We build special-purpose machines for connector factories. Several customers want an automatic machine that cuts terminals from strip and inserts them into flat-cable (FPC) connector housings.

1. Housings arrive loose, in bulk. They are 5 mm wide, 2 mm high and 19.5 to 52 mm long, with 31 to 96 slots at 0.5 mm pitch. A rebate 1 mm wide and 0.8 mm deep runs along one top edge, and all must leave facing the same way. None weighs over 5 g.
2. Terminals are 0.2 mm phosphor bronze, 3.65 mm long and 1.8 mm high. They sit 3 mm apart on a 3.75 mm carrier with a 1.3 mm hole beside each. They must end flush with the housing's rear face. Allow 30 N a terminal.
3. Output: at least 1,000 of the 96-slot housings an hour, with one operator.
4. Strip comes in coils of up to 10 kg, with paper between the layers. The machine must deal with the paper.
5. Waste carrier must collect inside the machine for an eight-hour shift without emptying.
6. Floor space 2.6 x 1.0 m with doors shut, height 2.2 m, mass under 400 kg. It should roll by hand on a level floor, then stand firm.
7. Supply: 220 V single phase, 2.5 kW at most, and air at 6 bar.
8. The operator must be able to reach the cutting and inserting tools to clear a jam, and put everything back without resetting it.
9. An emergency stop must cut drive power and release the air.
10. We expect 30 machines a year, at a middle price. Our shop mills, turns, saws, welds, and cuts and folds sheet. It can harden and grind plain faces and bores, but not curved profiles.

**Design reasoning**

Output comes first. A thousand housings an hour is 3.6 s each, for 96 terminals. At 25 strokes a second, one inserting head needs 96/25 = 3.84 s before any changeover, so it fails. Finishing in 2.6 s would take 37 strokes a second, and inertia forces rise with the square: (37/25)² = 2.2 times. I use two identical heads in line, each filling every second slot. Each then sets 48 terminals in 1.92 s, at 1,500 strokes a minute.

**Three motions in 40 ms**

Each stroke has to feed the strip, shear off a terminal and push it home. An air cylinder at 100 mm/s would need 0.12 s just to go 6 mm out and back. Three servo axes could do it, but then software alone would keep the punch from meeting the blade. I choose three cams on one vertical shaft: feed from 0 to 75°, cut from 75 to 145°, insert from 145 to 225°. A 400 W servo hangs under the head and drives the shaft directly.

The insertion rise is 6 mm in 80°, or 8.9 ms. With a cycloidal law the peak acceleration is 2π × 0.006/0.0089² ≈ 480 m/s². Ram, roller and clamp weigh about 42 g, so the return spring must hold 0.042 × 480 = 20 N plus friction. That is modest enough for open cams with springs, which suit our shop better than closed grooves. The cams are 7 mm plates of 16MnCr5, milled, broached and case-hardened, with the bore and faces ground. We can't grind the flanks, so they stay as milled. I accept some noise and wear for that.

Shearing a section of 1.8 x 0.2 mm at about 400 MPa takes 0.36 × 400 = 144 N. Just after it, the same stroke chops the carrier through a hole, which takes (3.75 − 1.3) × 0.2 × 400 ≈ 200 N. The cutter moves 2 mm in 70° (1.22 rad), so cutting asks up to 200 × 2 × 2/1.22 ≈ 0.66 N m of the shaft. Insertion asks 30 × 2 × 6/1.4 ≈ 0.26 N m, and comes after the cut. Springs and inertia come on top. The servo gives 1.27 N m continuously and 3.8 N m at its peak.

The blade is spring steel, 0.2 x 1.8 mm, so buckling is the worry. With the ram back, 6.5 mm of it stands free between ram and die. Even taken as pinned at both ends it carries π² × 210,000 × 0.0012/6.5² ≈ 59 N. At full stroke the free length is 0.5 mm. The die's channel is 0.26 mm wide, and the punch stays in as its fourth wall while the blade goes out.

The pawl is driven through a crank: 2.35 mm of ram travel × 26/16 gives about 3.8 mm, enough for the 3 mm pitch and the play in the hole. A tapered pilot then draws the carrier into line before the punch touches. A knife on the same lever chops the bare carrier into 3 mm chips. Left whole, it would run out at 75 mm/s and need its own winder. Punch, knife, die and shear plate are hardened O1, ground where they work. The rams are 42CrMo4 in a greased bronze guide.

**Stepping the housing**

The housing moves 1 mm for each terminal while the blade is clear. I allow 25 ms. On a 5 mm lead screw that is 1.26 rad, so the acceleration is 4 × 1.26/0.025² ≈ 8,000 rad/s². A 200 W servo with 0.64 N m can swing 8 × 10⁻⁵ kg m² at that rate, and the screw itself takes only ½ × 0.26 × 0.006² ≈ 0.5 × 10⁻⁵. The other 7.5 × 10⁻⁵ must cover coupling, slide and the motor's own rotor, whose inertia has to be checked on its data sheet. A finger pushes from behind. A sprung shoe presses on top and drags with about 1.4 N, while stopping a 5 g housing at 6.4 m/s² takes 0.03 N, so it doesn't run on.

One slide per station would have to take the finished housing out, run back and fetch the next. At 250 mm/s, with the gate and finger strokes, that makes about 3.1 s and leaves about half a second for starts, stops and release. I use two slides, one above the other, that take turns. The sum is 1.92 s of inserting, 0.22 s out, 0.22 s in and about 0.15 s for air strokes: 2.5 s. That leaves 1.1 s for the air jet that moves a released housing, and for settling.

**Getting housings and strip there**

Bulk housings need sorting. Hand-loaded magazines would tie the operator to the machine, so I use a vibrating bowl. Its wiper is set to pass only housings whose rebate lies up and outward. At 1,000 an hour the line moves only about 14 mm/s. The bowl has its own stand, which keeps its shaking off the heads. The spout stops 1 mm from the inlet track. With 0.26 mm of bowl motion and 0.2 mm of track motion, over 0.5 mm remains.

Vibrating tracks feed both stations. The link between them is 376 mm long and holds seven of the longest housings, so a short stop at one head doesn't stop the other. A narrow belt carries housings out at the left.

Strip coils beside the table would widen the machine, so the 700 mm reels hang overhead on a profile gantry. The price is that someone lifts a full reel, nearly 13 kg, to 1.6 m. Held out at that height it can strain a back or fall, so a wheeled lifter that reaches over the table must carry it to the shaft. How it grips the reel and leaves the bore free, and how it passes the hood, have to be worked out. Each reel hangs on an overhung shaft, 12 mm thick in its bearings. The coil's 10 kg and about 3.5 kg of reel, hubs and shaft make 132 N. At the front bearing the bending stress is 132 × 73.5/170 ≈ 57 MPa, low for 42CrMo4. That bearing carries 132 × 83.5/10 ≈ 1,100 N at under 10 rpm on average. A take-up winds the paper and so turns the reel. Its bare 22 mm spindle at 87 rpm draws 100 mm/s against 75 mm/s of strip, and a slip clutch protects the paper.

**Structure and making**

At 30 machines a year, moulds and castings don't pay. The cabinet is sawn 6063 profile under a 20 mm 6061 table, and brackets are milled plate. The channels of the steel tracks are hardened and ground. The reel flanges are routed ABS sheet, with windows to save weight. Motors, screws, rails, bearings, cylinders and vibrators are bought.

Each head rides on two rails and draws back 120 mm, motor included, through a window in the table. Two sprung latches press it against eccentric stops that set the insertion depth. At mid-stroke they give about 2 × 53 = 106 N, against at most 30 + 20 = 50 N of reaction. A toggle clamp holds it down as well. Shims set the blade's height.

Each indexer and each cam box is built on the bench. The indexer is screwed to the station plate, the cam box goes on the head's sliding base, and the plate is dowelled to the table. The order is cabinet, wired mounting plate, table, stations, tracks and belt, gantry and reels, screen, doors, bowl. Most cables and air tubes drop through bushed 40 mm holes to a harness above the mounting plate behind the rear doors. The moving heads and slides have flexible loops.

**Check against the brief**

- Housing range: missed below 60 slots. The gate's holding plunger sits 60 mm behind its tooth. Under 34 mm of length the jet lands behind the first housing, and under 30 mm the plunger no longer holds the second. Short housings need another gate, jet position and track notch. A plunger 35 mm behind the tooth meets a screw of the jet, and a jet that is near enough stands in the upper finger's range, so their places have to be worked out together.
- Facing the same way: to be tested. Wiper and ledge are dressed on trial.
- Flush terminals: level as drawn, but not yet shown. The blade ends level with the housing's rear face, and the stops adjust it. But the housing has 0.1 mm of play in its channel, and widths vary, so the buyer must say how far from flush a terminal may stand, and samples must be measured. The 30 N is within the drive, blade and latches.
- Output: to be tested. On paper a housing takes 2.5 s plus release, against 3.6 s, but the bowl's yield, the jet and the return springs have to prove themselves at speed. Whether one operator can fill the bowl, load coils and clear paper at that rate isn't shown; the times for each have to be added up. Even the longest finished housing stops at most 6 mm past the station's end, and the next one pushes it on, so the last of a batch are cleared by hand.
- Coils and paper: missed in part. The shaft carries 10 kg. With 0.1 mm paper a 620 mm reel would hold only π × (310² − 90²)/0.3 mm ≈ 920 m of a coil one strip wide, which is a little under 10 kg. The 700 mm reels hold π × (350² − 90²)/0.3 mm ≈ 1,200 m, over 11 kg. The take-ups stand 160 mm apart, and the nearer one 78 mm from a reel's rim, so a roll of paper can grow to 150 mm across. It then holds about π/4 × (150² − 22²)/0.1 mm ≈ 170 m, and the operator has to clear the spindle several times a coil. Each take-up needs room for all that paper, a roll 390 mm across that draws 390/22 ≈ 18 times as fast as the bare spindle; where both fit, whether the clutch still pulls enough and how long the motor may run at a time have to be worked out. Safe loading of a full reel is missed too, until the lifter is settled.
- Waste: a head that never pauses makes 720,000 chips in eight hours. At 2 mm³ each they are 1.4 litres of metal. Packed to a third, that is 4.3 litres in an 8-litre bin for each head. Met, if they pack to at least 1.4/8 ≈ 18 %, which has to be tried with real chips.
- Size: met as drawn, at about 2.40 x 0.85 m with the stand's castors turned outward, and 1.97 m high. Whether the hood and the larger take-ups stay within the limits is to be checked.
- Mass: estimated at 357 kg without the parts that are still lacking, to be weighed with them.
- Moving: met, on four 120 kg castors with screw-down feet under the main machine and four more under the bowl stand. Even at the 400 kg limit the main machine is 400 − 67 = 333 kg, or 83 kg a castor, and rolls with about 98 N. The stand is tall and weighs about 67 kg, so its castors sit 70 mm outside the legs both ways. Even with the wheels turned inward they stand 212 mm from its middle. If a castor catches, it takes 67 × 9.81 × 212/1,000 ≈ 140 N at the bowl's rim, 1 m up, to tip the stand, while rolling it at 3 % of its weight takes 20 N.
- Supply: at 1,500 rpm and 1.27 N m the cam servos give 200 W each. With four index servos at 200 W that is 1,200 W, or 1,500 W drawn at 80 % efficiency. About 520 W for vibrators and small motors and 140 W for the 24 V supply bring it to 2.2 kW. Met on paper. Air at 6 bar: met, as a 10 mm cylinder then gives 47 N and moves only a finger or the gate.
- Jam access: met by the sliding heads, which open 113 mm between nose and track, provided that the hood opens far enough to reach them and their latches. Repeatability is to be tested.
- Emergency stop: met by a safety relay that drops the contactor, the drives' torque and the air. The camshafts have no brake, so run-down is to be timed. Guarding is missed: hands can reach the running punches and slides. An interlocked hood must be fitted over the table that leaves the screen and its stop button outside, wired to the safety relay and locked until camshafts and slides stand still. How it passes the gantry and both strips, and opens to the heads, has to be worked out; it shares the 43 kg still free with the larger take-ups.
- Middle price: not costed. The cam flanks stay within the shop's limits, but the cams' broached keyways, the coiled springs, the rolled bowl parts and the sensor boards have to be made outside. All parts must be priced before release, and the buyer asked for a target figure.

The model that follows still lacks the hood, the lifter, the larger take-ups and the parts for short housings. I won't release it without all of these.

design.py (build123d, millimetres) builds the pieces and their assembly, and ends with product, the parts list, where each made piece names the folder of its shop programs. Part 1 of 5:

FILE: design.py
"""Two-station high-speed cam pin inserter for FPC connectors."""

import functools
import math
from dataclasses import dataclass, replace

from build123d import *


# ---------------------------------------------------------------- main sizes
TABLE_L, TABLE_W, TABLE_T, TABLE_TOP = 1540, 800, 20, 780
FRAME_LOW, FRAME_HIGH, FRAME_BAR = 130, 730, 40
STATION_X = (215, -455)  # camshaft axes, in the order that a housing passes them
HEAD_Y = 43  # camshaft axes
TRACK_Y, TRACK_FLOOR, TRACK_TOP = -58, 145.5, 148  # heights above the table
HOUSING_L, HOUSING_W, HOUSING_H = 52, 5, 2  # the longest of the range, 96 ways
HOUSING_STEP = (1, 0.8)  # width and depth of the rebate along its top front edge, where the latch goes later
CHANNEL_W, MOUTH_L, MOUTH_FLARE, MOUTH_DROP = HOUSING_W + 0.1, 8, 0.6, 0.4
FEEDER_X, FEEDER_Y = (568, -86), -29
GANTRY_X, GANTRY_Y, GANTRY_TOP = (570, -128), 260, 710
REEL_X, REEL_Z, REEL_D = (448, -620), 1615, 700
TAKE_UP_X, TAKE_UP_Z = (22, -138), 1575
SCREEN_AT = (-55, -266)
BOWL_AT, BOWL_R, BOWL_LOW, BOWL_HIGH, SPOUT_X = (1110, 128), 198, 865, 1017, -249
STAND_L, STAND_W, STAND_TOP = 360, 400, 615
CAM_RPM, PIN_PITCH = 1500, 0.5  # each head sets every second terminal
HEAD_TRAVEL, AIR_STROKE = 120, 5

# ---------------------------------------------------------------- materials and colours
ALU, EXTRUSION, ALU_SHEET = "aluminium 6061-T6", "aluminium 6063-T6", "aluminium 5052-H32"
S235, C45, ALLOY, CASE, TOOL = "mild steel S235", "steel C45", "alloy steel 42CrMo4", "case-hardening steel 16MnCr5", "tool steel O1"
DC01, STAINLESS, FERRITIC, SPRING, BRONZE = "steel DC01", "stainless steel 304", "stainless steel 430", "spring steel", "phosphor bronze"
TEAL, DEEP_TEAL, DARK_TEAL, SEA_GREEN = "#0a7c9c paint", "#04688c paint", "#035272 paint", "#46aaa8 paint"
SLATE, SILVER, PALE, GREY = "#a2a6bf paint", "aluminium", "#d2d2d2 paint", "#8c8c8c paint"
LIME, GREEN, LEAF, MINT, OLIVE = "#a9bd22 paint", "#08b010 paint", "#46965a paint", "#12cf8c paint", "#8fa23a paint"
VIOLET, MAGENTA, PINK, LILAC, NAVY = "#5c1a98 paint", "#92209a paint", "#b052b0 paint", "#c496c8 plastic", "#232a96 paint"
MUSTARD, AMBER, ORANGE, BROWN, TAN = "#9a9012 paint", "#b87818 paint", "#a85410 paint", "#96763c paint", "#cfa074 paint"
RED, BRICK, CRIMSON, ROSE, CREAM = "#c80c0c plastic", "#a03030 paint", "#b02848 paint", "#c48e8e paint", "#c4c494 paint"
BLUE, STEEL_BLUE, CYAN, BLACK = "#145c9c paint", "#4678a8 paint", "#10c4d0 paint", "black plastic"
BRIGHT, BLACKENED, ZINC = "ground steel", "blackened steel", "zinc steel"

# ---------------------------------------------------------------- modelling features
X, Y, Z = Vector(1, 0, 0), Vector(0, 1, 0), Vector(0, 0, 1)
HERE = Location()
CUT, KEEP = Mode.SUBTRACT, Mode.INTERSECT
BASED = (Align.CENTER, Align.CENTER, Align.MIN)
BOTH = (-1, 1)
LEAD_IN, PRESS_FIT = 0.5, 0.02  # a seat that holds a dowel or a ring is reamed or bored so much under
PITCH = {2.5: 0.45, 3: 0.5, 4: 0.7, 5: 0.8, 6: 1, 8: 1.25, 10: 1.5, 12: 1.75, 16: 2}
CLEARANCE = {3: 3.4, 4: 4.5, 5: 5.5, 6: 6.6, 8: 9, 10: 11, 12: 13.5}
TAP_DRILL = {3: 2.5, 4: 3.3, 5: 4.2, 6: 5, 8: 6.8, 10: 8.5, 12: 10.2, 16: 14}
CAP, BUTTON, GRUB = "ISO4762", "ISO7380", "ISO4026"
HEADS = {CAP: {3: (5.5, 3), 4: (7, 4), 5: (8.5, 5), 6: (10, 6), 8: (13, 8), 10: (16, 10), 12: (18, 12)},
         BUTTON: {3: (5.7, 1.65), 4: (7.6, 2.2), 5: (9.5, 2.75), 6: (10.5, 3.3), 8: (14, 4.4)}}
COUNTERBORE = {CAP: {3: 6, 4: 8, 5: 9.5, 6: 11, 8: 14}, BUTTON: {3: 6.5, 4: 8.5, 5: 10.5, 6: 11.5, 8: 15}}
SOCKET = {3: 2.5, 4: 3, 5: 4, 6: 5, 8: 6, 10: 8, 12: 10}
PIECES, MAKERS = {}, {}
OPEN_THREADS = []  # the threads of the piece that is being built


def piece(name, **entry):
    """Enters a make_ function in the parts list, with the threads that its features cut."""
    def enter(function):
        @functools.cache
        def make():
            OPEN_THREADS.append([])
            shape = function()
            if threads := OPEN_THREADS.pop():
                entry["threads"] = threads
            return shape
        PIECES[name], MAKERS[name] = entry, make
        return make
    return enter


def made(name, material, finish, folder=None, **more):
    return piece(name, folder=folder or name.lower().replace(" ", "_").replace("-", "_"), material=material, finish=finish, **more)


def bought(name, sold_as, material, finish, grams, **more):
    return piece(name, bought=sold_as, material=material, finish=finish, grams=grams, **more)


def xyz(point):
    return [round(v, 4) + 0.0 for v in Vector(point)]


def thread(d, start, end, male=False, pitch=None):
    OPEN_THREADS[-1].append({"male": male, "d": d, "pitch": pitch or PITCH[d], "from": xyz(start), "to": xyz(end)})


def span(size, middle=0):
    return middle - size / 2, middle + size / 2


def toward(at, way):
    """A place at a point, with its z along way."""
    way = Vector(way).normalized()
    across = X if abs(way.X) < 0.9 else Y
    return Plane(Vector(at), x_dir=across - way * across.dot(way), z_dir=way).location


def box_outline(u, v, r=0):
    return [(u[0], v[0], r), (u[1], v[0], r), (u[1], v[1], r), (u[0], v[1], r)]


def mirrored(half):
    """An outline from its right half."""
    return [*half, *[(-p[0], *p[1:]) for p in reversed(half) if p[0]]]


def outline_face(outline):
    """A sketch through corners (u, v), or (u, v, radius) where a corner is rounded."""
    with BuildSketch() as sketch:
        with BuildLine():
            Polyline(*[p[:2] for p in outline], close=True)
        make_face()
        for radius in sorted({p[2] for p in outline if len(p) > 2 and p[2]}):
            corners = [Vector(p[:2]) for p in outline if len(p) > 2 and p[2] == radius]
            fillet([v for v in sketch.vertices() if any((Vector(v) - c).length < 1e-4 for c in corners)], radius)
    return sketch.sketch


def slab(axis, outline, reach, mode=Mode.ADD):
    """Extrudes an outline along x (drawn in y, z), y (in x, z) or z (in x, y), from reach[0] to reach[1]."""
    plane, way = {"x": (Plane.YZ, X), "y": (Plane.XZ, Y), "z": (Plane.XY, Z)}[axis]
    face = outline_face(outline) if isinstance(outline, list) else outline
    extrude(Pos(way * reach[0]) * (plane * face), amount=reach[1] - reach[0], dir=way, mode=mode)


def block(x, y, z, mode=Mode.ADD):
    with Locations((sum(x) / 2, sum(y) / 2, sum(z) / 2)):
        Box(abs(x[1] - x[0]), abs(y[1] - y[0]), abs(z[1] - z[0]), mode=mode)


def rods(points, way, d, length, mode=Mode.ADD):
    with Locations(*[toward(p, way) for p in points]):
        Cylinder(d / 2, length, align=BASED, mode=mode)


def holes(points, way, d, depth):
    rods(points, way, d, depth, CUT)


def seats(points, way, d, depth):
    """Reamed or bored holes with a lead-in."""
    holes(points, way, d, depth)
    lead = LEAD_IN if d > 6 else 0.3
    with Locations(*[toward(p, way) for p in points]):
        Cone(d / 2 + lead, d / 2, lead, align=BASED, mode=CUT)


def slots(points, way, along, length, width, depth):
    with BuildSketch() as sketch:
        SlotOverall(length, width)
    for point in points:
        extrude(Plane(Vector(point), x_dir=along, z_dir=way) * sketch.sketch, amount=depth, dir=way, mode=CUT)


def turned(profile, mode=Mode.ADD):
    """Revolves an outline of (radius, z) about z."""
    revolve(Plane.XZ * outline_face(profile), Axis.Z, mode=mode)


def sleeve(bore, outside, low, high, edge=0.3):
    """The outline of a ring with broken edges."""
    a, b = bore / 2, outside / 2
    return [(a + edge, low), (b - edge, low), (b, low + edge), (b, high - edge), (b - edge, high), (a + edge, high), (a, high - edge), (a, low + edge)]


def hexagon(flats, z, mode=Mode.ADD):
    with BuildSketch() as sketch:
        RegularPolygon(flats / 2, 6, major_radius=False)
    slab("z", sketch.sketch, z, mode)


def folded(axis, path, thickness, reach, radius=None):
    """A bent sheet: path is its outer face, which turns left at each bend."""
    radius = radius or thickness
    points = [Vector(p) for p in path]
    normals = [Z.cross((b - a).normalized()) for a, b in zip(points, points[1:])]
    shifts = [normals[0], *[(m + n) / (1 + m.dot(n)) for m, n in zip(normals, normals[1:])], normals[-1]]
    bent = [0, *[1] * (len(path) - 2), 0]
    outer = [(p.X, p.Y, (radius + thickness) * b) for p, b in zip(points, bent)]
    inner = [(p.X + s.X * thickness, p.Y + s.Y * thickness, radius * b) for p, s, b in zip(points, shifts, bent)]
    slab(axis, outer + inner[::-1], reach)


def polar(radius, angle, z=0):
    return Vector(radius * math.cos(math.radians(angle)), radius * math.sin(math.radians(angle)), z)


def grid(xs, ys, zs):
    listed = [v if isinstance(v, (tuple, list, range)) else [v] for v in (xs, ys, zs)]
    return [Vector(x, y, z) for x in listed[0] for y in listed[1] for z in listed[2]]


def moved(place, point):
    return (place * Pos(Vector(point))).position


def turned_by(place, way):
    return moved(place, way) - place.position


@dataclass(frozen=True)
class Screws:
    """Like screws. points lie on the face that holds the thread, way is how the shanks point, grip is what they
    clamp, sink the depth of the counterbore; slot = (profile size, direction of the slot) gives each a hammer nut."""
    d: float
    length: float
    way: Vector
    points: list
    grip: float
    sink: float = 0
    kind: str = CAP
    slot: tuple = None

    @property
    def seats(self):
        return [Vector(p) - self.way * self.grip for p in self.points]

    def at(self, *places):
        """The same screws in other places, all of which turn them the same way."""
        slot = self.slot and (self.slot[0], turned_by(places[0], self.slot[1]))
        return replace(self, way=turned_by(places[0], self.way), points=[moved(place, p) for place in places for p in self.points], slot=slot)


@dataclass(frozen=True)
class Dowels:
    """Like hardened dowels. points lie on the face that they are pressed into, way is how they stand out of it, proud how far."""
    d: float
    length: float
    way: Vector
    points: list
    proud: float

    def at(self, *places):
        return replace(self, way=turned_by(places[0], self.way), points=[moved(place, p) for place in places for p in self.points])


def clear(*sets):
    """Clearance holes and counterbores for screws."""
    for s in sets:
        holes(s.seats, s.way, CLEARANCE[s.d], s.grip)
        if s.sink:
            holes(s.seats, -s.way, COUNTERBORE[s.kind][s.d], s.sink)


def wall_ahead(part, point, way):
    hits = sorted(round((hit - point).dot(way), 3) for hit, _ in part.part.find_intersection_points(Axis(point, way)))
    return next((h for h in hits if h > 0.05), math.inf)


def reamed(part, points, way, d, engaged):
    """Dowel holes, a little deeper than the dowel goes; a hole that would leave a thin floor goes through."""
    for point in points:
        wall = wall_ahead(part, point, way)
        seats([point], way, d, wall if wall < engaged + 2 * d else engaged + 2)


def hold_dowels(part, *sets):
    for s in sets:
        reamed(part, s.points, -s.way, s.d - PRESS_FIT, s.length - s.proud)


def fit_dowels(part, *sets, past=0):
    """Holes in a piece that is located by dowels; past is how much lies between it and the piece that holds them."""
    for s in sets:
        reamed(part, [p + s.way * past for p in s.points], s.way, s.d, s.proud - past)


def tapped(part, points, way, d, engaged):
    """Tapped holes with their run-out; a hole that would leave a thin floor goes through."""
    deep = math.ceil(engaged + 1.5 * PITCH[d])
    drilled = deep + math.ceil(2 * PITCH[d])
    blind, through = [], {}
    for point in map(Vector, points):
        wall = wall_ahead(part, point, way)
        (through.setdefault(wall, []) if wall < drilled + 0.3 * d + 1 else blind).append(point)
        thread(d, point, point + way * (deep if point in blind else wall))
    if blind:
        holes(blind, way, d, deep)
        holes(blind, way, TAP_DRILL[d], drilled)
    for wall, group in through.items():
        holes(group, way, d, wall)


def tap(part, *sets):
    for s in sets:
        tapped(part, s.points, s.way, s.d, s.length - s.grip)


def threaded(points, way, d, depth, pitch=None):
    """Threads of a given depth: in a profile's core, through a curved wall, or in a bought unit."""
    holes(points, way, d, depth)
    for point in points:
        thread(d, point, Vector(point) + way * depth, pitch=pitch)


# ---------------------------------------------------------------- standard parts
def standard(name, sold_as, finish, function, *sizes):
    if name not in PIECES:
        piece(name, bought=sold_as, finish=finish)(functools.partial(function, *sizes))
    return name


def make_screw(kind, d, length):
    tip = 0.12 * min(d, 5)
    shank = [(0, -length), (d / 2 - tip, -length), (d / 2, tip - length), (d / 2, 0)]
    with BuildPart() as part:
        if kind == GRUB:
            turned([*shank, (0, 0)])
            hexagon(d / 2, (-d / 2, 0), CUT)
        else:
            across, high = HEADS[kind][d]
            crown = [(across / 2, 0.9 * high), (across / 2 - 0.1 * high, high)] if kind == CAP else [(across / 2, 0.15 * high), (0.45 * across, 0.45 * high), (0.25 * across, high)]
            turned([*shank, (across / 2, 0), *crown, (0, high)])
            hexagon(SOCKET[d] * (1 if kind == CAP else 0.8), (0.45 * high, high), CUT)
    return part.part


def screw_name(s):
    word = {CAP: "Screw", BUTTON: "Button screw", GRUB: "Set screw"}[s.kind]
    return standard(f"{word} M{s.d}x{s.length}", f"{s.kind} M{s.d}x{s.length}", BLACKENED, make_screw, s.kind, s.d, s.length)


NUTS = {4: (7, 3.2), 6: (10, 5.2), 8: (13, 6.8), 12: (18, 10.8), 16: (24, 14.8)}
WASHERS = {10: (10.5, 20, 2), 12: (13, 24, 2.5)}


def make_nut(d):
    with BuildPart() as part:
        hexagon(NUTS[d][0], (0, NUTS[d][1]))
        Hole(d / 2)
    return part.part


def make_ring(bore, outside, width):
    with BuildPart() as part:
        Cylinder(outside / 2, width, align=BASED)
        Hole(bore / 2)
    return part.part


def make_dowel(d, length):
    edge = d / 10
    with BuildPart() as part:
        turned([(0, 0), (d / 2 - edge, 0), (d / 2, edge), (d / 2, length - edge), (d / 2 - edge, length), (0, length)])
    return part.part


def nut(d):
    return standard(f"Nut M{d}", f"ISO4032 M{d}", ZINC, make_nut, d)


def washer(d):
    return standard(f"Washer M{d}", f"ISO7089 M{d}", ZINC, make_ring, *WASHERS[d])


def dowel(d, length):
    return standard(f"Dowel {d}x{length}", f"ISO2338 {d}x{length}", BRIGHT, make_dowel, d, length)


def hard_dowel(d, length):
    name = f"Hardened dowel {d}x{length}"
    if name not in PIECES:
        bought(name, f"hardened dowel pin {d} m6 x {length}, steel, ISO 8734", "hardened steel, 60 HRC", BRIGHT, round(d * d * length / 162, 1))(functools.partial(make_dowel, d, length))
    return name


# bore, inner ring's shoulder, outside, width; shafts k5, seats H7 with retaining compound, or N7 where the outer ring is pressed
BEARINGS = {"608": (8, 12.5, 22, 7), "6201": (12, 18.4, 32, 10), "6804": (20, 23.8, 32, 7), "6805": (25, 28.8, 37, 7), "6902": (15, 19.2, 28, 7), "7900": (10, 13.8, 22, 6)}
PAIRED = {"7900": "angular contact ball bearing 7900, 10 x 22 x 6, sealed, ground for a preloaded back-to-back pair"}


def make_race(bore, outside, width, inner):
    a, b, edge = bore / 2, outside / 2, 0.3
    fit, free, inward = (a, b, edge) if inner else (b, a, -edge)
    with BuildPart() as part:
        turned([(free, 0), (fit + inward, 0), (fit, edge), (fit, width - edge), (fit + inward, width), (free, width)])
    return part.part


def bearing(number):
    bore, shoulder, outside, width = BEARINGS[number]
    rings = {f"Bearing {number} inner": (bore, shoulder, width, True), f"Bearing {number} outer": (shoulder + 0.2, outside, width, False)}
    for name, sizes in rings.items():
        if number not in PAIRED:
            standard(name, f"BEARING {number}", BRIGHT, make_race, *sizes)
        elif name not in PIECES:
            bought(name, PAIRED[number], "bearing steel", BRIGHT, 3 if sizes[-1] else 6)(functools.partial(make_race, *sizes))
    return tuple(rings)


def make_shoulder_screw(d, length, size, threaded_length, head):
    with BuildPart() as part:
        turned([(0, head[1]), (head[0] / 2, head[1]), (head[0] / 2, 0), (d / 2 - 0.02, 0), (d / 2 - 0.02, -length), (size / 2, -length), (size / 2, -length - threaded_length), (0, -length - threaded_length)])
        hexagon(d / 2, (head[1] / 2, head[1]), CUT)
        thread(size, -Z * length, -Z * (length + threaded_length), male=True)
    return part.part


def shoulder_screw(d, length):
    size, threaded_length, head = {4: (3, 5, (7, 3)), 6: (5, 8, (10, 4.5))}[d]
    name = f"Shoulder screw {d}x{length}"
    if name not in PIECES:
        bought(name, f"shoulder screw {d} x {length}, M{size}, 12.9", "steel", BLACKENED, d * d * length / 80)(functools.partial(make_shoulder_screw, d, length, size, threaded_length, head))
    return name


# ---------------------------------------------------------------- slotted aluminium profile
# size: slot opening, lip, half the chamber, depth of its straight wall, half its floor, depth, core hole
PROFILES = {40: (8.2, 4.3, 10, 8, 5.5, 12, 6.8), 30: (8.2, 2.2, 8.25, 5.6, 4.8, 9, 6.8), 20: (6.2, 1.8, 5.75, 3.3, 3, 6.1, 4.2)}


def profile_face(size, wide=1, high=1):
    opening, lip, chamber, wall, floor, depth, core = PROFILES[size]
    slot = outline_face(mirrored([(opening / 2, 1), (opening / 2, -lip), (chamber, -lip), (chamber, -wall), (floor, -depth)]))
    xs, ys = ([(k - (n - 1) / 2) * size for k in range(n)] for n in (wide, high))
    with BuildSketch() as sketch:
        RectangleRounded(wide * size, high * size, size / 16)
        with Locations(*[Pos(x, s * high * size / 2) * Rot(0, 0, 90 - 90 * s) for x in xs for s in BOTH],
                       *[Pos(s * wide * size / 2, y) * Rot(0, 0, -90 * s) for y in ys for s in BOTH]):
            add(slot, mode=CUT)
        with GridLocations(size, size, wide, high):
            Circle(core / 2, mode=CUT)
        if wide * high > 1:  # the hollow between two cells
            Rectangle(size / 2 - 4, size - 6, rotation=0 if wide > 1 else 90, mode=CUT)
    return sketch.sketch


def make_hammer_nut(size):
    opening, lip, chamber, wall, floor, depth, core = PROFILES[size]
    d, long, thick = (4, 11, 3) if size == 20 else (6, 16, 4.2)
    with BuildPart() as part:
        turned([(0, -thick), (long / 2 - 1.8, -thick), (long / 2, 1.8 - thick), (long / 2, 0), (opening / 2 - 0.2, 0), (opening / 2 - 0.2, lip - 0.6), (0, lip - 0.6)])
        block(span(opening - 0.3), span(long), span(12), KEEP)
        threaded([Z * (lip - 0.6)], -Z, d, thick + lip - 0.6)
    return part.part


for size, words, grams in ((40, "M6 x 16 x 7.9", 4), (30, "M6 x 16 x 7.9", 3), (20, "M4 x 11 x 5.9", 1.3)):
    bought(f"Hammer nut {size}", f"quarter-turn T-slot nut {words}, series {size}", "mild steel", ZINC, grams)(functools.partial(make_hammer_nut, size))


# ---------------------------------------------------------------- putting together
COPIES, BODIES, JOINS, JOINTS, STOPS = {}, {"frame": []}, [], [], []
COUPLES, FOLLOWERS, SPRINGS, DRIVES, TOOLS, CABLES, ORDER = [], [], [], [], [], [], []


class Bench:
    """A place to assemble: a frame, the body that pieces belong to unless told, and the steps taken so far."""

    def __init__(self, frame=HERE, steps=ORDER, body="frame", tag=""):
        self.frame, self.steps, self.body, self.tag = frame, steps, body, tag

    def on(self, place=HERE, body=None):
        return Bench(self.frame * place, self.steps, body or self.body, self.tag)

    def aside(self, place=HERE, body=None):
        return Bench(self.frame * place, [], body or self.body, self.tag)

    def named(self, word):
        return word if word == "frame" else f"{word} {self.tag}".strip()

    def point(self, at):
        return xyz(moved(self.frame, at))

    def way(self, way):
        return xyz(turned_by(self.frame, way))

    def copy(self, name, place, body=None):
        COPIES.setdefault(name, []).append(self.frame * place)
        copy = f"{name}-{len(COPIES[name])}"
        BODIES.setdefault(self.named(body or self.body), []).append(copy)
        return copy

    def step(self, copies, way, travel, **how):
        self.steps.append({"put": list(copies), "from": self.way(way), "travel": travel, **how})
        return copies

    def put(self, name, places=HERE, way=Z, travel=80, body=None, **how):
        """One copy, or a list of copies that don't touch each other; way is the side that they come from."""
        copies = self.step([self.copy(name, p, body) for p in (places if isinstance(places, list) else [places])], way, travel, **how)
        return copies if isinstance(places, list) else copies[0]

    def unit(self, parts, place=HERE, way=Z, travel=80):
        """The parts of one bought unit, as {name: body}."""
        return self.step([self.copy(name, place, body) for name, body in parts.items()], way, travel)

    def fit(self, group, name, way=Z, travel=300):
        name = self.named(name)
        self.steps.append({"group": name, "steps": group.steps})
        self.step([f"@{name}"], way, travel)

    def nuts(self, *sets, body=None):
        """Hammer nuts drop into their slots and turn a quarter."""
        for s in sets:
            for point in s.points:
                place = Plane(point + s.way * PROFILES[s.slot[0]][1], x_dir=s.slot[1], z_dir=-s.way).location
                self.put(f"Hammer nut {s.slot[0]}", place, -s.way, 12, body, turn={"at": self.point(point), "axis": self.way(s.way), "angle": 90})

    def screw(self, *sets, body=None, **how):
        return [c for s in sets for c in self.put(screw_name(s), [toward(p, -s.way) for p in s.seats], -s.way, s.length + s.sink + 2, body, **how)]

    def dowel(self, s, holder, way=None):
        """Dowels are pressed into their holder from the side on which they stand out, unless way says otherwise."""
        places = [toward(p + s.way * (s.proud - s.length), s.way) for p in s.points]
        join("press", holder, *self.put(hard_dowel(s.d, s.length), places, way or s.way, s.length + 10))

    def screw_in_turn(self, s):
        for point in s.points:
            self.screw(replace(s, points=[point]))

    def mount(self, name, *sets, place=HERE, way=None, travel=80, body=None):
        """A piece with its screws, which are given in the piece's own frame."""
        bench = self.on(place, body)
        bench.nuts(*[s for s in sets if s.slot])
        copy = bench.put(name, HERE, way or -sets[0].way, travel)
        bench.screw(*sets)
        return copy

    def bearing(self, number, place, way, turning, travel=40):
        inner, outer = bearing(number)
        return self.unit({inner: turning, outer: None}, place, way, travel)

    def joint(self, name, kind, at, axis, limits=None, on=None, **more):
        """A joint that moves the body of the same name."""
        entry = {"name": self.named(name), "type": kind, "on": self.named(on or self.body), "moves": self.named(name), "at": self.point(at), "axis": self.way(axis), **more}
        JOINTS.append({**entry, "range": list(limits)} if limits else entry)
        return entry["name"]

    def stop(self, joint, at, a, b):
        STOPS.append({"joint": self.named(joint), "at": at, "between": [a, b]})

    def drive(self, joint, by, rated, peak, speed):
        DRIVES.append({"joint": self.named(joint), "by": list(by), "rated": rated, "peak": peak, "speed": speed, "brake": False})

    def spring(self, copy, start, end, moving):
        SPRINGS.append({"copy": copy, "from": [self.named(self.body), self.point(start)], "to": [self.named(moving), self.point(end)]})


LUG_T, LUG_TAIL, STAR_T = 1.5, Vector(0, 3, 18), 0.6
EARTH_STUD = Screws(5, 8, -Y, [Vector()], LUG_T + STAR_T)  # in the frame of its ring terminal


def earth_stud(bench):
    bench.put("Earth lug", HERE, Y, 20)
    bench.put("Toothed washer", toward(Y * LUG_T, Y), Y, 20)
    bench.screw(EARTH_STUD)


def join(how, a, *others):
    JOINS.extend([a, b, how] for b in others)


# ================================================================ cabinet (floor frame)
HALF_L, HALF_W = TABLE_L / 2, TABLE_W / 2
SLOT_X, SLOT_Y = HALF_L - FRAME_BAR / 2, HALF_W - FRAME_BAR / 2  # middle lines of the rails
RAIL_Z = (FRAME_LOW + FRAME_BAR / 2, FRAME_HIGH - FRAME_BAR / 2)
POST_L, MID_POST_L = FRAME_HIGH - FRAME_LOW, FRAME_HIGH - FRAME_LOW - 2 * FRAME_BAR
LONG_RAIL_L, END_RAIL_L = TABLE_L - 4 * FRAME_BAR, TABLE_W - 2 * FRAME_BAR
PAD_T, PAD_L, PLATE_T, PLATE_L, BOSS_SPIGOT = TABLE_TOP - TABLE_T - FRAME_HIGH, 150, 10, 140, 16
BOSS_L, STEM_TOP, FOOT_TRAVEL = 45, 95, 21  # the castors take the load after 12.5 of this travel
BOSS_LOW = FRAME_LOW - PLATE_T - BOSS_L
WALL_X, PANEL_T, MULLION_Y = HALF_L - FRAME_BAR, 1.5, 67
FAN_AT, FAN_D, FAN_SQUARE = (225, 318), 115, 105
DOOR_Z, DOOR_H, DOOR_X, DOOR_BAR = (FRAME_LOW + FRAME_HIGH) / 2, 512, (-687, -43), 20
HINGE_AT, HINGE_Z, DOOR_SWING, HANDLE_X = (-690, -HALF_W - 7), (-155, 155), 175, -148


def corner(sx, sy, z):
    """A corner's frame, x and y pointing inward along the rails; it is upside down where the corner is the other hand."""
    return Plane((sx * HALF_L, sy * HALF_W, z), x_dir=X * -sx, z_dir=Z * sx * sy).location


CORNERS = [(sx, sy) for sx in BOTH for sy in BOTH]
PAD_CORES, PAD_SLOTS = [(20, 20), (60, 20)], [(137, 20), (20, 78), (20, 137)]
PLATE_CORE, PLATE_SLOTS, FOOT_AT, CASTOR_AT, CASTOR_HOLES = (60, 20), [(120, 20), (20, 75), (20, 120)], (28, 28), (98, 98), (46, 46)


def at_corners(spots, z):
    return [Vector(sx * (HALF_L - u), sy * (HALF_W - v), z) for sx, sy in CORNERS for u, v in spots]


TABLE_CORE_SCREWS = Screws(8, 60, -Z, at_corners(PAD_CORES, FRAME_HIGH), 41, 9)
TABLE_SLOT_SCREWS = [Screws(6, 50, -Z, at_corners(spots, FRAME_HIGH), 40, 10, slot=(40, way)) for spots, way in ((PAD_SLOTS[:1], X), (PAD_SLOTS[1:], Y))]
TABLE_SLOT_SCREWS.append(Screws(6, 50, -Z, grid(0, (-SLOT_Y, SLOT_Y), FRAME_HIGH), 40, 10, slot=(40, X)))
TABLE_MID_SCREWS = Screws(8, 100, -Z, grid((-20, 20), (-SLOT_Y, SLOT_Y), FRAME_HIGH - FRAME_BAR), 81, 9)
PLATE_CORE_SCREWS = Screws(8, 30, Z, at_corners([PLATE_CORE], FRAME_LOW), PLATE_T)
PLATE_SLOT_SCREWS = [Screws(6, 20, Z, at_corners(spots, FRAME_LOW), PLATE_T, slot=(40, way)) for spots, way in ((PLATE_SLOTS[:1], X), (PLATE_SLOTS[1:], Y))]
CASTOR_SCREWS = Screws(6, 12, Z, grid(span(CASTOR_HOLES[0]), span(CASTOR_HOLES[1]), 0), 3)
FLOOR_MID_SCREWS = Screws(8, 60, Z, grid((-20, 20), (-SLOT_Y, SLOT_Y), FRAME_LOW + FRAME_BAR), FRAME_BAR + PANEL_T)
FLOOR_SCREWS = [Screws(6, 12, Z, points, PANEL_T, kind=BUTTON, slot=(40, way))
                for points, way in ((grid((-500, 500), (-SLOT_Y, SLOT_Y), FRAME_LOW), X), (grid((-SLOT_X, SLOT_X), 0, FRAME_LOW), Y))]
MULLION_SCREWS = Screws(6, 50, X, grid(FRAME_BAR / 2, 0, (20, POST_L - 20)), FRAME_BAR, slot=(40, Y))
FAN_PANEL_Y, FRONT_PANEL_Y = (MULLION_Y + 21, HALF_W - FRAME_BAR - 0.5), (FRAME_BAR + 0.5 - HALF_W, MULLION_Y - 21)
PANEL_Z = (RAIL_Z[0] - 10, RAIL_Z[1] + 10)
AIR_UNIT_AT, MAINS_AT = (-190, 576), (126, 200)


def panel_screws(edges, side):
    """An end panel is drawn about x = 0 and screwed to the inner slots of the end rails."""
    return Screws(6, 12, X * side, grid(side * PANEL_T / 2, (edges[0] + 30, edges[1] - 30), RAIL_Z), PANEL_T, kind=BUTTON, slot=(40, Y))


def post_profile(length):
    slab("z", profile_face(40, wide=2), (0, length))
    for z, way in ((0, Z), (length, -Z)):
        threaded(grid((-20, 20), 0, z), way, 8, 24)


@made("Corner post", EXTRUSION, SLATE)
def make_corner_post():
    with BuildPart() as part:
        post_profile(POST_L)
    return part.part


@made("Middle post", EXTRUSION, PALE)
def make_middle_post():
    with BuildPart() as part:
        post_profile(MID_POST_L)
    return part.part


@made("Long rail", EXTRUSION, SLATE)
def make_long_rail():
    with BuildPart() as part:
        slab("x", profile_face(40), span(LONG_RAIL_L))
        holes(grid((-20, 20), 0, 20), -Z, CLEARANCE[8], FRAME_BAR)
    return part.part


@made("End rail", EXTRUSION, SLATE)
def make_end_rail():
    with BuildPart() as part:
        slab("y", profile_face(40), span(END_RAIL_L))
    return part.part


@made("Mullion", EXTRUSION, SLATE)
def make_mullion():
    with BuildPart() as part:
        slab("z", profile_face(40), (0, POST_L - 1))
        clear(MULLION_SCREWS)
    return part.part


@made("Corner pad", ALU, LIME)
def make_corner_pad():
    with BuildPart() as part:
        slab("z", [(0, 0, 4), (PAD_L, 0), (PAD_L, FRAME_BAR), (FRAME_BAR, FRAME_BAR, 12), (FRAME_BAR, PAD_L), (0, PAD_L)], span(PAD_T))
        holes([(u, v, PAD_T / 2) for u, v in PAD_CORES + PAD_SLOTS], -Z, CLEARANCE[8], PAD_T)
    return part.part


@made("Middle pad", ALU, GREEN)
def make_middle_pad():
    with BuildPart() as part:
        Box(2 * FRAME_BAR, FRAME_BAR, PAD_T)
        with GridLocations(20, 1, 3, 1):
            Hole(CLEARANCE[8] / 2)
    return part.part


@made("Corner plate", S235, ZINC)
def make_corner_plate():
    with BuildPart() as part:
        slab("z", box_outline((0, PLATE_L), (0, PLATE_L), 6), span(PLATE_T))
        holes([(*PLATE_CORE, PLATE_T / 2)], -Z, CLEARANCE[8], PLATE_T)
        holes([(u, v, PLATE_T / 2) for u, v in PLATE_SLOTS], -Z, CLEARANCE[6], PLATE_T)
        tap(part, CASTOR_SCREWS.at(Pos(*CASTOR_AT, -PLATE_T / 2)))
        holes([(*FOOT_AT, -PLATE_T / 2)], Z, BOSS_SPIGOT + 0.3, PLATE_T)
    return part.part


@made("Foot boss", S235, ZINC)
def make_foot_boss():
    r = BOSS_SPIGOT / 2
    with BuildPart() as part:
        turned([(0, 8), (r - 1, 8), (r, 7), (r, 0), (18, 0), (18, 1 - BOSS_L), (17, -BOSS_L), (0, -BOSS_L)])
        tapped(part, [-Z * BOSS_L], Z, 12, STEM_TOP + FOOT_TRAVEL - BOSS_LOW)
    return part.part


@bought("Levelling foot", "levelling foot M12 x 80, steel base 60, 500 kg", "steel", ZINC, 300)
def make_levelling_foot():
    with BuildPart() as part:
        turned([(0, 0), (30, 0), (30, 9), (29, 10), (13, 10), (11, 15), (6, 15), (6, STEM_TOP), (0, STEM_TOP)])
        hexagon(19, (14, 23))
        thread(12, Z * STEM_TOP, Z * 25, male=True)
    return part.part


@bought("Castor", "swivel castor, top plate 60 x 60, 75 x 25 nylon, 120 kg; clear of the floor once the feet are down", "steel", PALE, 450)
def make_castor():
    axle = Vector(18, 0, -70)
    with BuildPart() as part:
        slab("z", box_outline(span(60), span(60), 6), (-3, 0))
        rods([-Z * 3], -Z, 48, 15)
        slab("y", [(-22, -18), (24, -18), (30, -80, 8), (8, -80, 8), (-22, -30)], span(34))
        block(span(90), span(28), (-90, -22), CUT)
        rods([axle - Y * 12.5], Y, 75, 25)
        rods([axle - Y * 17.5], Y, 13, 35)
        clear(CASTOR_SCREWS)
    return part.part


@made("Floor sheet", DC01, TEAL)
def make_floor_sheet():
    x, y, notch = HALF_L - 8, HALF_W - 8, PLATE_L + 2
    with BuildPart() as part:
        slab("z", mirrored([(HALF_L - notch, -y), (HALF_L - notch, notch - HALF_W, 3), (x, notch - HALF_W), (x, HALF_W - notch), (HALF_L - notch, HALF_W - notch, 3), (HALF_L - notch, y)]), (FRAME_LOW - PANEL_T, FRAME_LOW))
        clear(FLOOR_MID_SCREWS, *FLOOR_SCREWS)
    return part.part


@made("Fan panel", DC01, DARK_TEAL)
def make_fan_panel():
    with BuildPart() as part:
        slab("x", box_outline(FAN_PANEL_Y, PANEL_Z, 2), span(PANEL_T))
        holes([(-1, *FAN_AT)], X, FAN_D, 2)
        holes(grid(-1, span(FAN_SQUARE, FAN_AT[0]), span(FAN_SQUARE, FAN_AT[1])), X, 4.5, 2)  # for a 120 mm fan
        holes([(-1, *MAINS_AT)], X, 20, 2)
        clear(panel_screws(FAN_PANEL_Y, 1))
    return part.part


AIR_UNIT_SCREWS = Screws(5, 10, X, grid(PANEL_T / 2, span(40, AIR_UNIT_AT[0]), AIR_UNIT_AT[1]), PANEL_T)
AIR_HOLE, EARTH_HOLE = (-340, 200), (14, 200)


def end_panel():
    slab("x", box_outline(FRONT_PANEL_Y, PANEL_Z, 2), span(PANEL_T))
    holes([(-1, *EARTH_HOLE), (-1, *AIR_HOLE), (-1, -261, 606)], X, 20, 2)
    holes(grid(-1, -116, (576, 644)), X, 6, 2)
    clear(panel_screws(FRONT_PANEL_Y, 1))


@made("Left panel", DC01, DEEP_TEAL)
def make_left_panel():
    with BuildPart() as part:
        end_panel()
    return part.part


@made("Right panel", DC01, DEEP_TEAL)
def make_right_panel():
    with BuildPart() as part:
        end_panel()
        clear(AIR_UNIT_SCREWS)
    return part.part


# ---------------------------------------------------------------- doors (about the cabinet's middle; the front left one is drawn)
DOOR_Y = DOOR_BAR / 2 - HALF_W
STILE_X = (DOOR_X[0] + DOOR_BAR / 2, DOOR_X[1] - DOOR_BAR / 2)
STILE_L = DOOR_H - 2 * DOOR_BAR
DOOR_SCREWS = [Screws(5, 30, Z * -s, grid(STILE_X, DOOR_Y, s * STILE_L / 2), DOOR_BAR, kind=BUTTON) for s in BOTH]
HINGE_POST_SCREWS = Screws(6, 16, Y, grid(20 - LONG_RAIL_L / 2 - FRAME_BAR, -HALF_W, (-14, 14)), 6, kind=BUTTON, slot=(40, Z))
HINGE_DOOR_SCREWS = Screws(4, 10, Y, grid(STILE_X[0], -HALF_W, (-14, 14)), 5, kind=BUTTON, slot=(20, Z))
CATCH_SCREWS = Screws(6, 16, -Y, grid((-20, 20), FRAME_BAR - HALF_W, 0), 6, slot=(40, Z))
STRIKE_SCREWS = Screws(4, 8, -Y, grid(STILE_X[1], DOOR_BAR - HALF_W, -22), 3, kind=BUTTON, slot=(20, Z))
HANDLE_CUT, DOOR_PANEL_T = (38, 92), 6


@made("Door rail", EXTRUSION, PALE)
def make_door_rail():
    with BuildPart() as part:
        slab("x", profile_face(20), DOOR_X)
        holes(grid(STILE_X, 0, DOOR_BAR / 2), -Z, CLEARANCE[5], DOOR_BAR)
    return part.part


@made("Door stile", EXTRUSION, PALE)
def make_door_stile():
    with BuildPart() as part:
        slab("z", profile_face(20), span(STILE_L))
        for s in BOTH:
            threaded([Z * s * STILE_L / 2], Z * -s, 5, 14)
    return part.part


@made("Door panel", "ABS", "#04607f plastic")
def make_door_panel():
    with BuildPart() as part:
        slab("y", box_outline((STILE_X[0] + 4.2, STILE_X[1] - 4.2), span(STILE_L + 11.6)), span(DOOR_PANEL_T, DOOR_Y))
        slab("y", box_outline(span(HANDLE_CUT[0], HANDLE_X), span(HANDLE_CUT[1]), 2), span(10, DOOR_Y), CUT)
    return part.part


@bought("Door pull", "snap-in recessed pull 58 x 115, cut-out 38 x 92", "ABS", "#c8c8c8 plastic", 35)
def make_door_pull():
    w, h = HANDLE_CUT[0] - 0.4, HANDLE_CUT[1] - 0.4
    with BuildPart() as part:
        slab("y", box_outline(span(58), span(115), 2), (-3, 0))
        slab("y", box_outline(span(w), span(h), 2), (0, 18))
        slab("z", mirrored([(w / 2 + 0.7, DOOR_PANEL_T + 0.05), (w / 2, 10)]), span(30))
        slab("y", box_outline(span(w - 3.2), span(h - 3.2), 1), (-3, 16.4), CUT)
    return part.part


HINGE = "profile hinge 50 x 55, zinc die-cast, opens 175 deg"


@bought("Hinge leaf", HINGE, "zinc", GREY, 55)
def make_hinge_leaf():
    with BuildPart() as part:
        slab("y", box_outline((-722, HINGE_AT[0] - 7.5), span(52), 3), (-HALF_W - 6, -HALF_W))
        for z in ((-26, -10.2), (10.2, 26)):
            block((-702, HINGE_AT[0]), (-HALF_W - 6, -HALF_W), z)
            rods([(*HINGE_AT, z[0])], Z, 13, z[1] - z[0])
        rods([(*HINGE_AT, -26)], Z, 6, 52)
        clear(HINGE_POST_SCREWS)
    return part.part


@bought("Hinge wing", HINGE, "zinc", GREY, 35)
def make_hinge_wing():
    with BuildPart() as part:
        slab("y", box_outline((HINGE_AT[0] + 7.5, -667), span(52), 3), (-HALF_W - 5, -HALF_W))
        block((HINGE_AT[0], -680), (-HALF_W - 5, -HALF_W - 0.2), span(20))
        rods([(*HINGE_AT, -10)], Z, 13, 20)
        holes([(*HINGE_AT, -10)], Z, 6.1, 20)
        clear(HINGE_DOOR_SCREWS)
    return part.part


@bought("Door catch", "double magnetic catch for profile 40 x 80, 4 kg a side", "PA6", BLACK, 60)
def make_door_catch():
    back = FRAME_BAR - HALF_W
    with BuildPart() as part:
        block(span(124), (back, back + 6), span(20))
        for s in BOTH:
            block((s * 44, s * 62), (back - 17, back), span(20))
        clear(CATCH_SCREWS)
    return part.part


@bought("Strike plate", "strike plate for magnetic catch, 16 x 42 x 3", "mild steel", ZINC, 15)
def make_strike_plate():
    with BuildPart() as part:
        slab("y", box_outline(span(16, STILE_X[1]), (-30, 12), 2), (DOOR_BAR - HALF_W, DOOR_BAR - HALF_W + 3))
        clear(STRIKE_SCREWS)
    return part.part


def build_cabinet(floor):
    below = FRAME_LOW - PLATE_T
    floor.put("Floor sheet")
    for name, places, sets in (("Long rail", [Pos(0, s * SLOT_Y, RAIL_Z[0]) for s in BOTH], (PLATE_SLOT_SCREWS[0], FLOOR_SCREWS[0])),
                               ("End rail", [Pos(s * SLOT_X, 0, RAIL_Z[0]) for s in BOTH], (PLATE_SLOT_SCREWS[1], FLOOR_SCREWS[1]))):
        for side, place in zip(BOTH, places):
            rail = floor.aside()
            rail.put(name, place)
            rail.nuts(*[replace(s, points=[p for p in s.points if p.dot(place.position - Z * RAIL_Z[0]) > 0]) for s in sets])
            floor.fit(rail, f"{name.lower()} {side:+}", Z, 60)
    floor.screw(*FLOOR_SCREWS)
    floor.put("Middle post", [Pos(0, s * SLOT_Y, FRAME_LOW + FRAME_BAR) for s in BOTH])
    floor.screw(FLOOR_MID_SCREWS)
    for k, (c, spot) in enumerate(zip(CORNERS, at_corners([FOOT_AT], below))):
        foot = floor.aside()
        join("weld", foot.put("Corner plate", corner(*c, below + PLATE_T / 2)), foot.put("Foot boss", Pos(spot), -Z))  # MIG, before plating
        floor.fit(foot, f"corner plate {k + 1}", -Z, 80)
    floor.screw(*PLATE_SLOT_SCREWS)
    floor.put("Corner post", [Pos(sx * WALL_X, sy * SLOT_Y, FRAME_LOW) for sx, sy in CORNERS])
    floor.screw(PLATE_CORE_SCREWS)
    for spot in at_corners([CASTOR_AT], below):
        floor.mount("Castor", CASTOR_SCREWS, place=Pos(spot) * Rot(0, 0, math.copysign(90, spot.Y)))
    for k, spot in enumerate(at_corners([FOOT_AT], 0)):
        foot = floor.aside(Pos(spot))
        foot.put("Levelling foot")
        foot.put(nut(12), Pos(0, 0, BOSS_LOW - NUTS[12][1]))
        floor.fit(foot, f"levelling foot {k + 1}", -Z, 80)
    floor.put("Long rail", [Pos(0, s * SLOT_Y, RAIL_Z[1]) for s in BOTH])
    floor.put("End rail", [Pos(s * SLOT_X, 0, RAIL_Z[1]) for s in BOTH])
    for side, front in ((-1, "Left panel"), (1, "Right panel")):
        place = Pos(side * (WALL_X - PANEL_T / 2), 0, 0)
        floor.mount("Mullion", MULLION_SCREWS, place=Pos(side * (WALL_X - FRAME_BAR / 2), MULLION_Y, FRAME_LOW) * Rot(0, 0, 90 - 90 * side))
        floor.mount("Fan panel", panel_screws(FAN_PANEL_Y, side), place=place, travel=30)
        floor.mount(front, panel_screws(FRONT_PANEL_Y, side), place=place, travel=30)
    for turn in (0, 180):
        floor.mount("Door catch", CATCH_SCREWS, place=Rot(0, 0, turn) * Pos(0, 0, DOOR_Z))


def build_table(floor):
    floor.nuts(*TABLE_SLOT_SCREWS)
    floor.put("Corner pad", [corner(*c, FRAME_HIGH + PAD_T / 2) for c in CORNERS])
    floor.put("Middle pad", [Pos(0, s * SLOT_Y, FRAME_HIGH + PAD_T / 2) for s in BOTH])
    table = floor.aside(Pos(0, 0, TABLE_TOP))
    table.put("Table")
    fit_harness_way(table)
    floor.fit(table, "table", Z, 200)
    floor.screw(TABLE_CORE_SCREWS, TABLE_MID_SCREWS, *TABLE_SLOT_SCREWS)


def build_doors():
    for tag, turn in (("front left", (0, 0, 0)), ("front right", (0, 180, 0)), ("rear right", (0, 0, 180)), ("rear left", (180, 0, 0))):
        opening = Bench(Pos(0, 0, DOOR_Z) * Rot(*turn), tag=tag)
        door = opening.aside(body="door")
        panel = door.put("Door panel")
        join("snap", door.put("Door pull", Pos(HANDLE_X, DOOR_Y - DOOR_PANEL_T / 2, 0), -Y), panel)
        for x, way in zip(STILE_X, (-X, X)):
            door.put("Door stile", Pos(x, DOOR_Y, 0), way)
        for s in BOTH:
            door.put("Door rail", Pos(0, DOOR_Y, s * (DOOR_H - DOOR_BAR) / 2), Z * s)
        door.screw(*DOOR_SCREWS)
        door.mount("Strike plate", STRIKE_SCREWS)
        for z in HINGE_Z:
            door.on(Pos(0, 0, z)).nuts(HINGE_DOOR_SCREWS)
            opening.on(Pos(0, 0, z)).nuts(HINGE_POST_SCREWS)
            door.unit({"Hinge leaf": "frame", "Hinge wing": None}, Pos(0, 0, z), -Y)
            door.on(Pos(0, 0, z)).screw(HINGE_DOOR_SCREWS)
        opening.fit(door, "door", -Y, 80)
        opening.screw(HINGE_POST_SCREWS.at(*[Pos(0, 0, z) for z in HINGE_Z]))
        opening.joint("door", "hinge", (*HINGE_AT, 0), -Z, (0, DOOR_SWING))


# ================================================================ cam head (origin on the table under the camshaft)
HEAD_X, HEAD_REAR, HEAD_FRONT = 52, 51, -80
SHOE_Z, MOTOR_PLATE_Z, FLOOR_Z, TOP_Z = (23, 31), (50, 60), (104, 120), (178, 186)
RAIL_X, CARRIAGE_Y, SHOE_Y = 51, (-70, 10), (-90, 56)
WALL_T, BOLT_X = 12, 45
PIN_Z = TRACK_FLOOR + 1  # line on which terminals go in
CAM_BASE, CAM_T, CAM_BORE, ROLLER_R = 20, 7, 16, 6
KEY_W, KEY_L, KEY_Z, KEYWAY_TO = 5, 40, 155, CAM_BORE / 2 + 2.3
CUTTER_CAM_Z, INSERT_CAM_Z, FEED_CAM_Z = 134, 151, 161
RAM_W, RAM_T, GUIDE_Y = 10, 7, (-62, -40)
INSERT_RAM_Z, FEED_RAM_Z = INSERT_CAM_Z - 1 - RAM_T, FEED_CAM_Z + CAM_T + 1
ROLLER_Y, WING_Y, SPRING_X = -CAM_BASE - ROLLER_R, (-31, -20), -12
SPRING_D, SPRING_WIRE, SPRING_L, SPRING_FREE = 7, 1, 26, 31
LEVER_SPRING_D, LEVER_WIRE = 8, 1.4  # 62 N as fitted; the lever needs 35 to stay on its cam
LEVER_PIVOT, LEVER_Z, LEVER_SPRING_Y, LEVER_HUB_R = Vector(0, -50, 0), (125, 133), -72, 15
PIVOT_D, _, LEVER_BORE, PIVOT_RING_W = BEARINGS["7900"]
PIVOT_Z = (FLOOR_Z[0] + 1, LEVER_Z[0] + 2 * PIVOT_RING_W)  # the pivot's lower end, and its head
LEVER_ROLLER_ANGLE = -math.degrees(math.asin((CAM_BASE + ROLLER_R) / -LEVER_PIVOT.Y))  # the arm is tangent to the roller's circle
LEVER_ROLLER = polar(CAM_BASE + ROLLER_R, LEVER_ROLLER_ANGLE)
CUTTER_SWING = 2.65  # degrees, 2 mm at the shear edge
TOOL_PLACE = Pos(LEVER_PIVOT) * Rot(0, 0, CUTTER_SWING) * Pos(-LEVER_PIVOT)  # the lever's tools are drawn shut, and stand back by its swing
KEEPER_X, CRANK_PIVOT_L = (RAM_W / 2, RAM_W / 2 + 6.2), 5
CRANK_Y, CRANK_Z, CRANK_PIN_Z, CRANK_X = -66, 156.5, FEED_RAM_Z + RAM_T / 2, span(CRANK_PIVOT_L - 0.1, KEEPER_X[1] + CRANK_PIVOT_L / 2)
# the strip: terminals 1.8 high on a carrier with a hole of 1.3 beside each; they are sheared off at SHEAR_Y
STRIP_T, STRIP_PITCH, STRIP_Y, CARRIER_Y, SHEAR_Y = 0.2, 3, (-97.2, -89.8), -92, -93.55
NOSE_Y, NOSE_Z, DIE_X, SHEAR_T = (-98, -82), (PIN_Z - 4 * STRIP_PITCH, 190), 0.13, 0.8  # the carrier is chopped through a hole at the nose's foot
STRIP_X = DIE_X + SHEAR_T  # the face that the strip runs on
BLADE_T, BLADE_Y, TOOL_H = STRIP_T, (CARRIER_Y - 0.5, -69), 1.8
TOOL_WAY, PUNCH_Z = span(TOOL_H + 0.1, PIN_Z), span(TOOL_H, PIN_Z)
# shut, the punch is the channel's fourth wall, and the terminal lies square before the blade; its arc leaves 0.015 where the edges pass
PUNCH_TIP, PUNCH_FLANK = DIE_X, SHEAR_Y - 0.025
KNIFE_TIP, KNIFE_T, KNIFE_TOP = PUNCH_TIP + 0.3, 2.8, NOSE_Z[0] - 0.02  # it cuts just after the punch
PILOT_PIN, PILOT_TIP = Vector(0, CARRIER_Y, PIN_Z - STRIP_PITCH), PUNCH_TIP - 0.8  # it is home in its hole before the punch touches
TOOL_NECK, TOOL_PAD = (7.3, 11.3), (33, (-89, -77))
INSERT_STROKE, FEED_LIFT = 6, 2.35  # the pawl moves 3.75: a pitch, the 0.6 that it loses in the hole, and a little over
CUTTER_LIFT = round(moved(Pos(LEVER_PIVOT) * Rot(0, 0, -CUTTER_SWING), LEVER_ROLLER - LEVER_PIVOT).length - CAM_BASE - ROLLER_R, 3)
# start of the rise, end of the rise, start and end of the return, in degrees of the camshaft;
# the punch stays in, and the pilot locks the strip, while the blade goes out and the pawl back
FEED_TIMING, CUTTER_TIMING, INSERT_TIMING = (0, 75, 150, 240), (75, 145, 235, 305), (145, 225, 235, 315)
SERVO_SQUARE, SERVO_PILOT, SERVO_HOLES, SERVO_FLANGE = 60, 50, 70 / math.sqrt(2), 7

CARRIAGE_SCREWS = Screws(3, 8, -Z, grid(span(15), span(20), 13), 5, 3)  # on a size 12 carriage, in the rail's frame
SERVO_SCREWS = Screws(5, 16, Z, grid(span(SERVO_HOLES), span(SERVO_HOLES), 0), SERVO_FLANGE)

SHOE_CARRIAGES = [Pos(0, y, 10) * Rot(0, 0, 90) for y in CARRIAGE_Y]
SHOE_SCREWS = Screws(5, 30, -Z, grid(0, (-45, 35), SHOE_Z[1]), 23, 6)
FLOOR_SCREWS_HEAD = Screws(5, 60, -Z, grid((-BOLT_X, BOLT_X), (-68, 20), MOTOR_PLATE_Z[1]), 52, 8)
WALL_SCREWS = Screws(5, 70, -Z, grid((-BOLT_X, BOLT_X), (2, 45), FLOOR_Z[1]), 60.5, 5.5)
RETAINER_SCREWS = Screws(3, 8, -Z, [polar(20.5, a, FLOOR_Z[1]) for a in (90, 210, 30)], 3, kind=BUTTON)
GUIDE_SCREWS = Screws(5, 20, Z, grid(-23, (-52, -66), FLOOR_Z[1]), 10, 6)
PIVOT_SCREW = Screws(5, 12, Z, [LEVER_PIVOT + Z * PIVOT_Z[0]], 3)
KEEPER_SCREWS = Screws(3, 10, -X, [Vector(RAM_W / 2, -50.5, 155), Vector(RAM_W / 2, -58, 164)], 3, 3.2)
DIE_SCREWS = Screws(4, 12, Y, grid(-20, NOSE_Y[1], (149, 167)), 3.5, 4.5)
STRIP_GUIDE_SCREWS = Screws(3, 8, -X, grid(DIE_X, -86, (140, 172)), 2.8 + SHEAR_T, 3.2)
BLADE_SCREW = Screws(3, 8, -X, [Vector(BLADE_T / 2 - 0.02, BLADE_Y[1] + 3, PIN_Z)], 3)  # the blade stands 0.02 proud of its groove
BLADE_PEG, PEG_D, PEG_L = Vector(BLADE_SCREW.points[0].X, BLADE_Y[1] - 3, PIN_Z), 1, 0.8
PUNCH_SCREWS = Screws(3, 20, -Z, grid((17.5, 24), -83, KNIFE_TOP - KNIFE_T), PUNCH_Z[1] - KNIFE_TOP + KNIFE_T)
SIDE_AT = (BOLT_X, 26.5)
SIDE_SCREWS = Screws(4, 12, -Z, grid((-SIDE_AT[0], SIDE_AT[0]), SIDE_AT[1], TOP_Z[0]), 4, 4)
BACK_SCREW = Screws(4, 12, -Z, [Vector(0, HEAD_REAR - WALL_T / 2, TOP_Z[0])], 4, 4)
# dowels lead from the left shoe, whose rail is the master, to the cutting edges and the top bearing
SHIM_T = 0.5
SHOE_DOWELS = Dowels(5, 30, Z, grid(0, (-55, 46), SHOE_Z[1]), 24)
CHEEK_DOWELS = [Dowels(5, 16, way, grid((-BOLT_X, BOLT_X), -18, z), 8) for z, way in ((MOTOR_PLATE_Z[1], Z), (FLOOR_Z[0], -Z))]
COLUMN_DOWELS = [Dowels(5, 16, way, grid((-BOLT_X, BOLT_X), 10, z), 9) for z, way in ((FLOOR_Z[1], Z), (TOP_Z[0], -Z))]
GUIDE_DOWELS = Dowels(4, 16, Z, grid(-25.5, (-44, -75), FLOOR_Z[1]), 6)
DIE_DOWELS = Dowels(4, 16, -Y, grid(-20, NOSE_Y[1], (139, 177)), 7)
SHEAR_DOWELS = Dowels(3, 10, X, grid(DIE_X, -86, (153, 184)), 5)
PUNCH_DOWELS = Dowels(3, 20, Z, grid((11.5, 30), -83, KNIFE_TOP - KNIFE_T), PUNCH_SCREWS.grip)
PAWL_SCREWS = Screws(3, 5, X, grid(CRANK_X[0], CARRIER_Y + 0.5, (173.5, 179.5)), 0.5, kind=BUTTON)
COVER_SCREWS = [Screws(3, 8, X * -s, grid(s * HEAD_X, (-30, -60), 113), 1.5, kind=BUTTON) for s in BOTH]
HANDWHEEL_SCREW = Screws(6, 16, -Z, [Z * 220], 4, 5, kind=BUTTON)
HOME_PLACE = Pos(0, 0, TOP_Z[1]) * Rot(0, 0, 135)
HOME_SCREWS = Screws(3, 8, -Z, grid(34, (-8, 8), 0), 2)
HUB_SCREW_Z, PORT_Z = (198, 208), 136
HEAD_EARTH = Pos(22, SHOE_Y[1], sum(MOTOR_PLATE_Z) / 2) * Rot(0, 90, 0)


@made("Head shoe", ALU, "#5a46a8 paint")
def make_head_shoe():
    with BuildPart() as part:
        block(span(28), SHOE_Y, SHOE_Z)
        clear(CARRIAGE_SCREWS.at(*SHOE_CARRIAGES))
        tap(part, SHOE_SCREWS)
        hold_dowels(part, SHOE_DOWELS)
    return part.part


@made("Height shim", STAINLESS, "stainless steel")
def make_height_shim():
    with BuildPart() as part:  # picked from 0.1 to 1 to bring the blade level with the housing's slots
        block(span(14), (HEAD_FRONT, SHOE_Y[1]), (SHOE_Z[1], SHOE_Z[1] + SHIM_T))
        holes(SHOE_SCREWS.points + SHOE_DOWELS.points, Z, CLEARANCE[5], SHIM_T)
    return part.part


@made("Head riser", C45, BRICK)
def make_head_riser():
    with BuildPart() as part:  # the latch's ball bears on its rear end
        block(span(14), (HEAD_FRONT, SHOE_Y[1]), (SHOE_Z[1] + SHIM_T, MOTOR_PLATE_Z[0]))
        clear(SHOE_SCREWS)
        fit_dowels(part, SHOE_DOWELS, past=SHIM_T)
    return part.part


@made("Motor plate", ALU, AMBER)
def make_motor_plate():
    with BuildPart() as part:  # the ear takes the toggle clamp; pilot and bolt circle of a 60 mm servo
        slab("z", [(-58, HEAD_FRONT - 4), (58, HEAD_FRONT - 4), (58, 26, 4), (67, 30), (67, SHOE_Y[1]), (-58, SHOE_Y[1])], MOTOR_PLATE_Z)
        seats([Z * MOTOR_PLATE_Z[0]], Z, SERVO_PILOT, 10)
        tap(part, SERVO_SCREWS.at(Pos(0, 0, MOTOR_PLATE_Z[0])), FLOOR_SCREWS_HEAD, EARTH_STUD.at(HEAD_EARTH))
        clear(SHOE_SCREWS.at(Pos(RAIL_X, 0), Pos(-RAIL_X, 0)))
        fit_dowels(part, SHOE_DOWELS.at(Pos(-RAIL_X, 0)), past=MOTOR_PLATE_Z[0] - SHOE_Z[1])
        hold_dowels(part, CHEEK_DOWELS[0])
    return part.part


@made("Head cheek", ALU, MAGENTA)
def make_head_cheek():
    with BuildPart() as part:
        block(span(14), (HEAD_FRONT, HEAD_REAR), (MOTOR_PLATE_Z[1], FLOOR_Z[0]))
        clear(FLOOR_SCREWS_HEAD.at(Pos(-BOLT_X, 0)))
        fit_dowels(part, *[replace(s, points=[s.points[1] - X * BOLT_X]) for s in CHEEK_DOWELS])
    return part.part


@made("Head floor", ALU, PALE)
def make_head_floor():
    bore, _, outside, width = BEARINGS["6804"]
    with BuildPart() as part:
        block(span(2 * HEAD_X), (HEAD_FRONT, HEAD_REAR), FLOOR_Z)
        seats([Z * FLOOR_Z[1]], -Z, outside, 2 * width)
        holes([Z * FLOOR_Z[1]], -Z, outside - 3, 16)
        seats([LEVER_PIVOT + Z * FLOOR_Z[1]], -Z, PIVOT_D, 16)
        clear(FLOOR_SCREWS_HEAD, GUIDE_SCREWS)
        tap(part, WALL_SCREWS, RETAINER_SCREWS, *COVER_SCREWS)
        hold_dowels(part, CHEEK_DOWELS[1], COLUMN_DOWELS[0], GUIDE_DOWELS)
    return part.part


@made("Bearing retainer", S235, BLACKENED)
def make_bearing_retainer():
    with BuildPart() as part:
        rods([Z * FLOOR_Z[1]], Z, 48, RETAINER_SCREWS.grip)
        holes([Z * FLOOR_Z[1]], Z, 28, RETAINER_SCREWS.grip)
        clear(RETAINER_SCREWS)
    return part.part
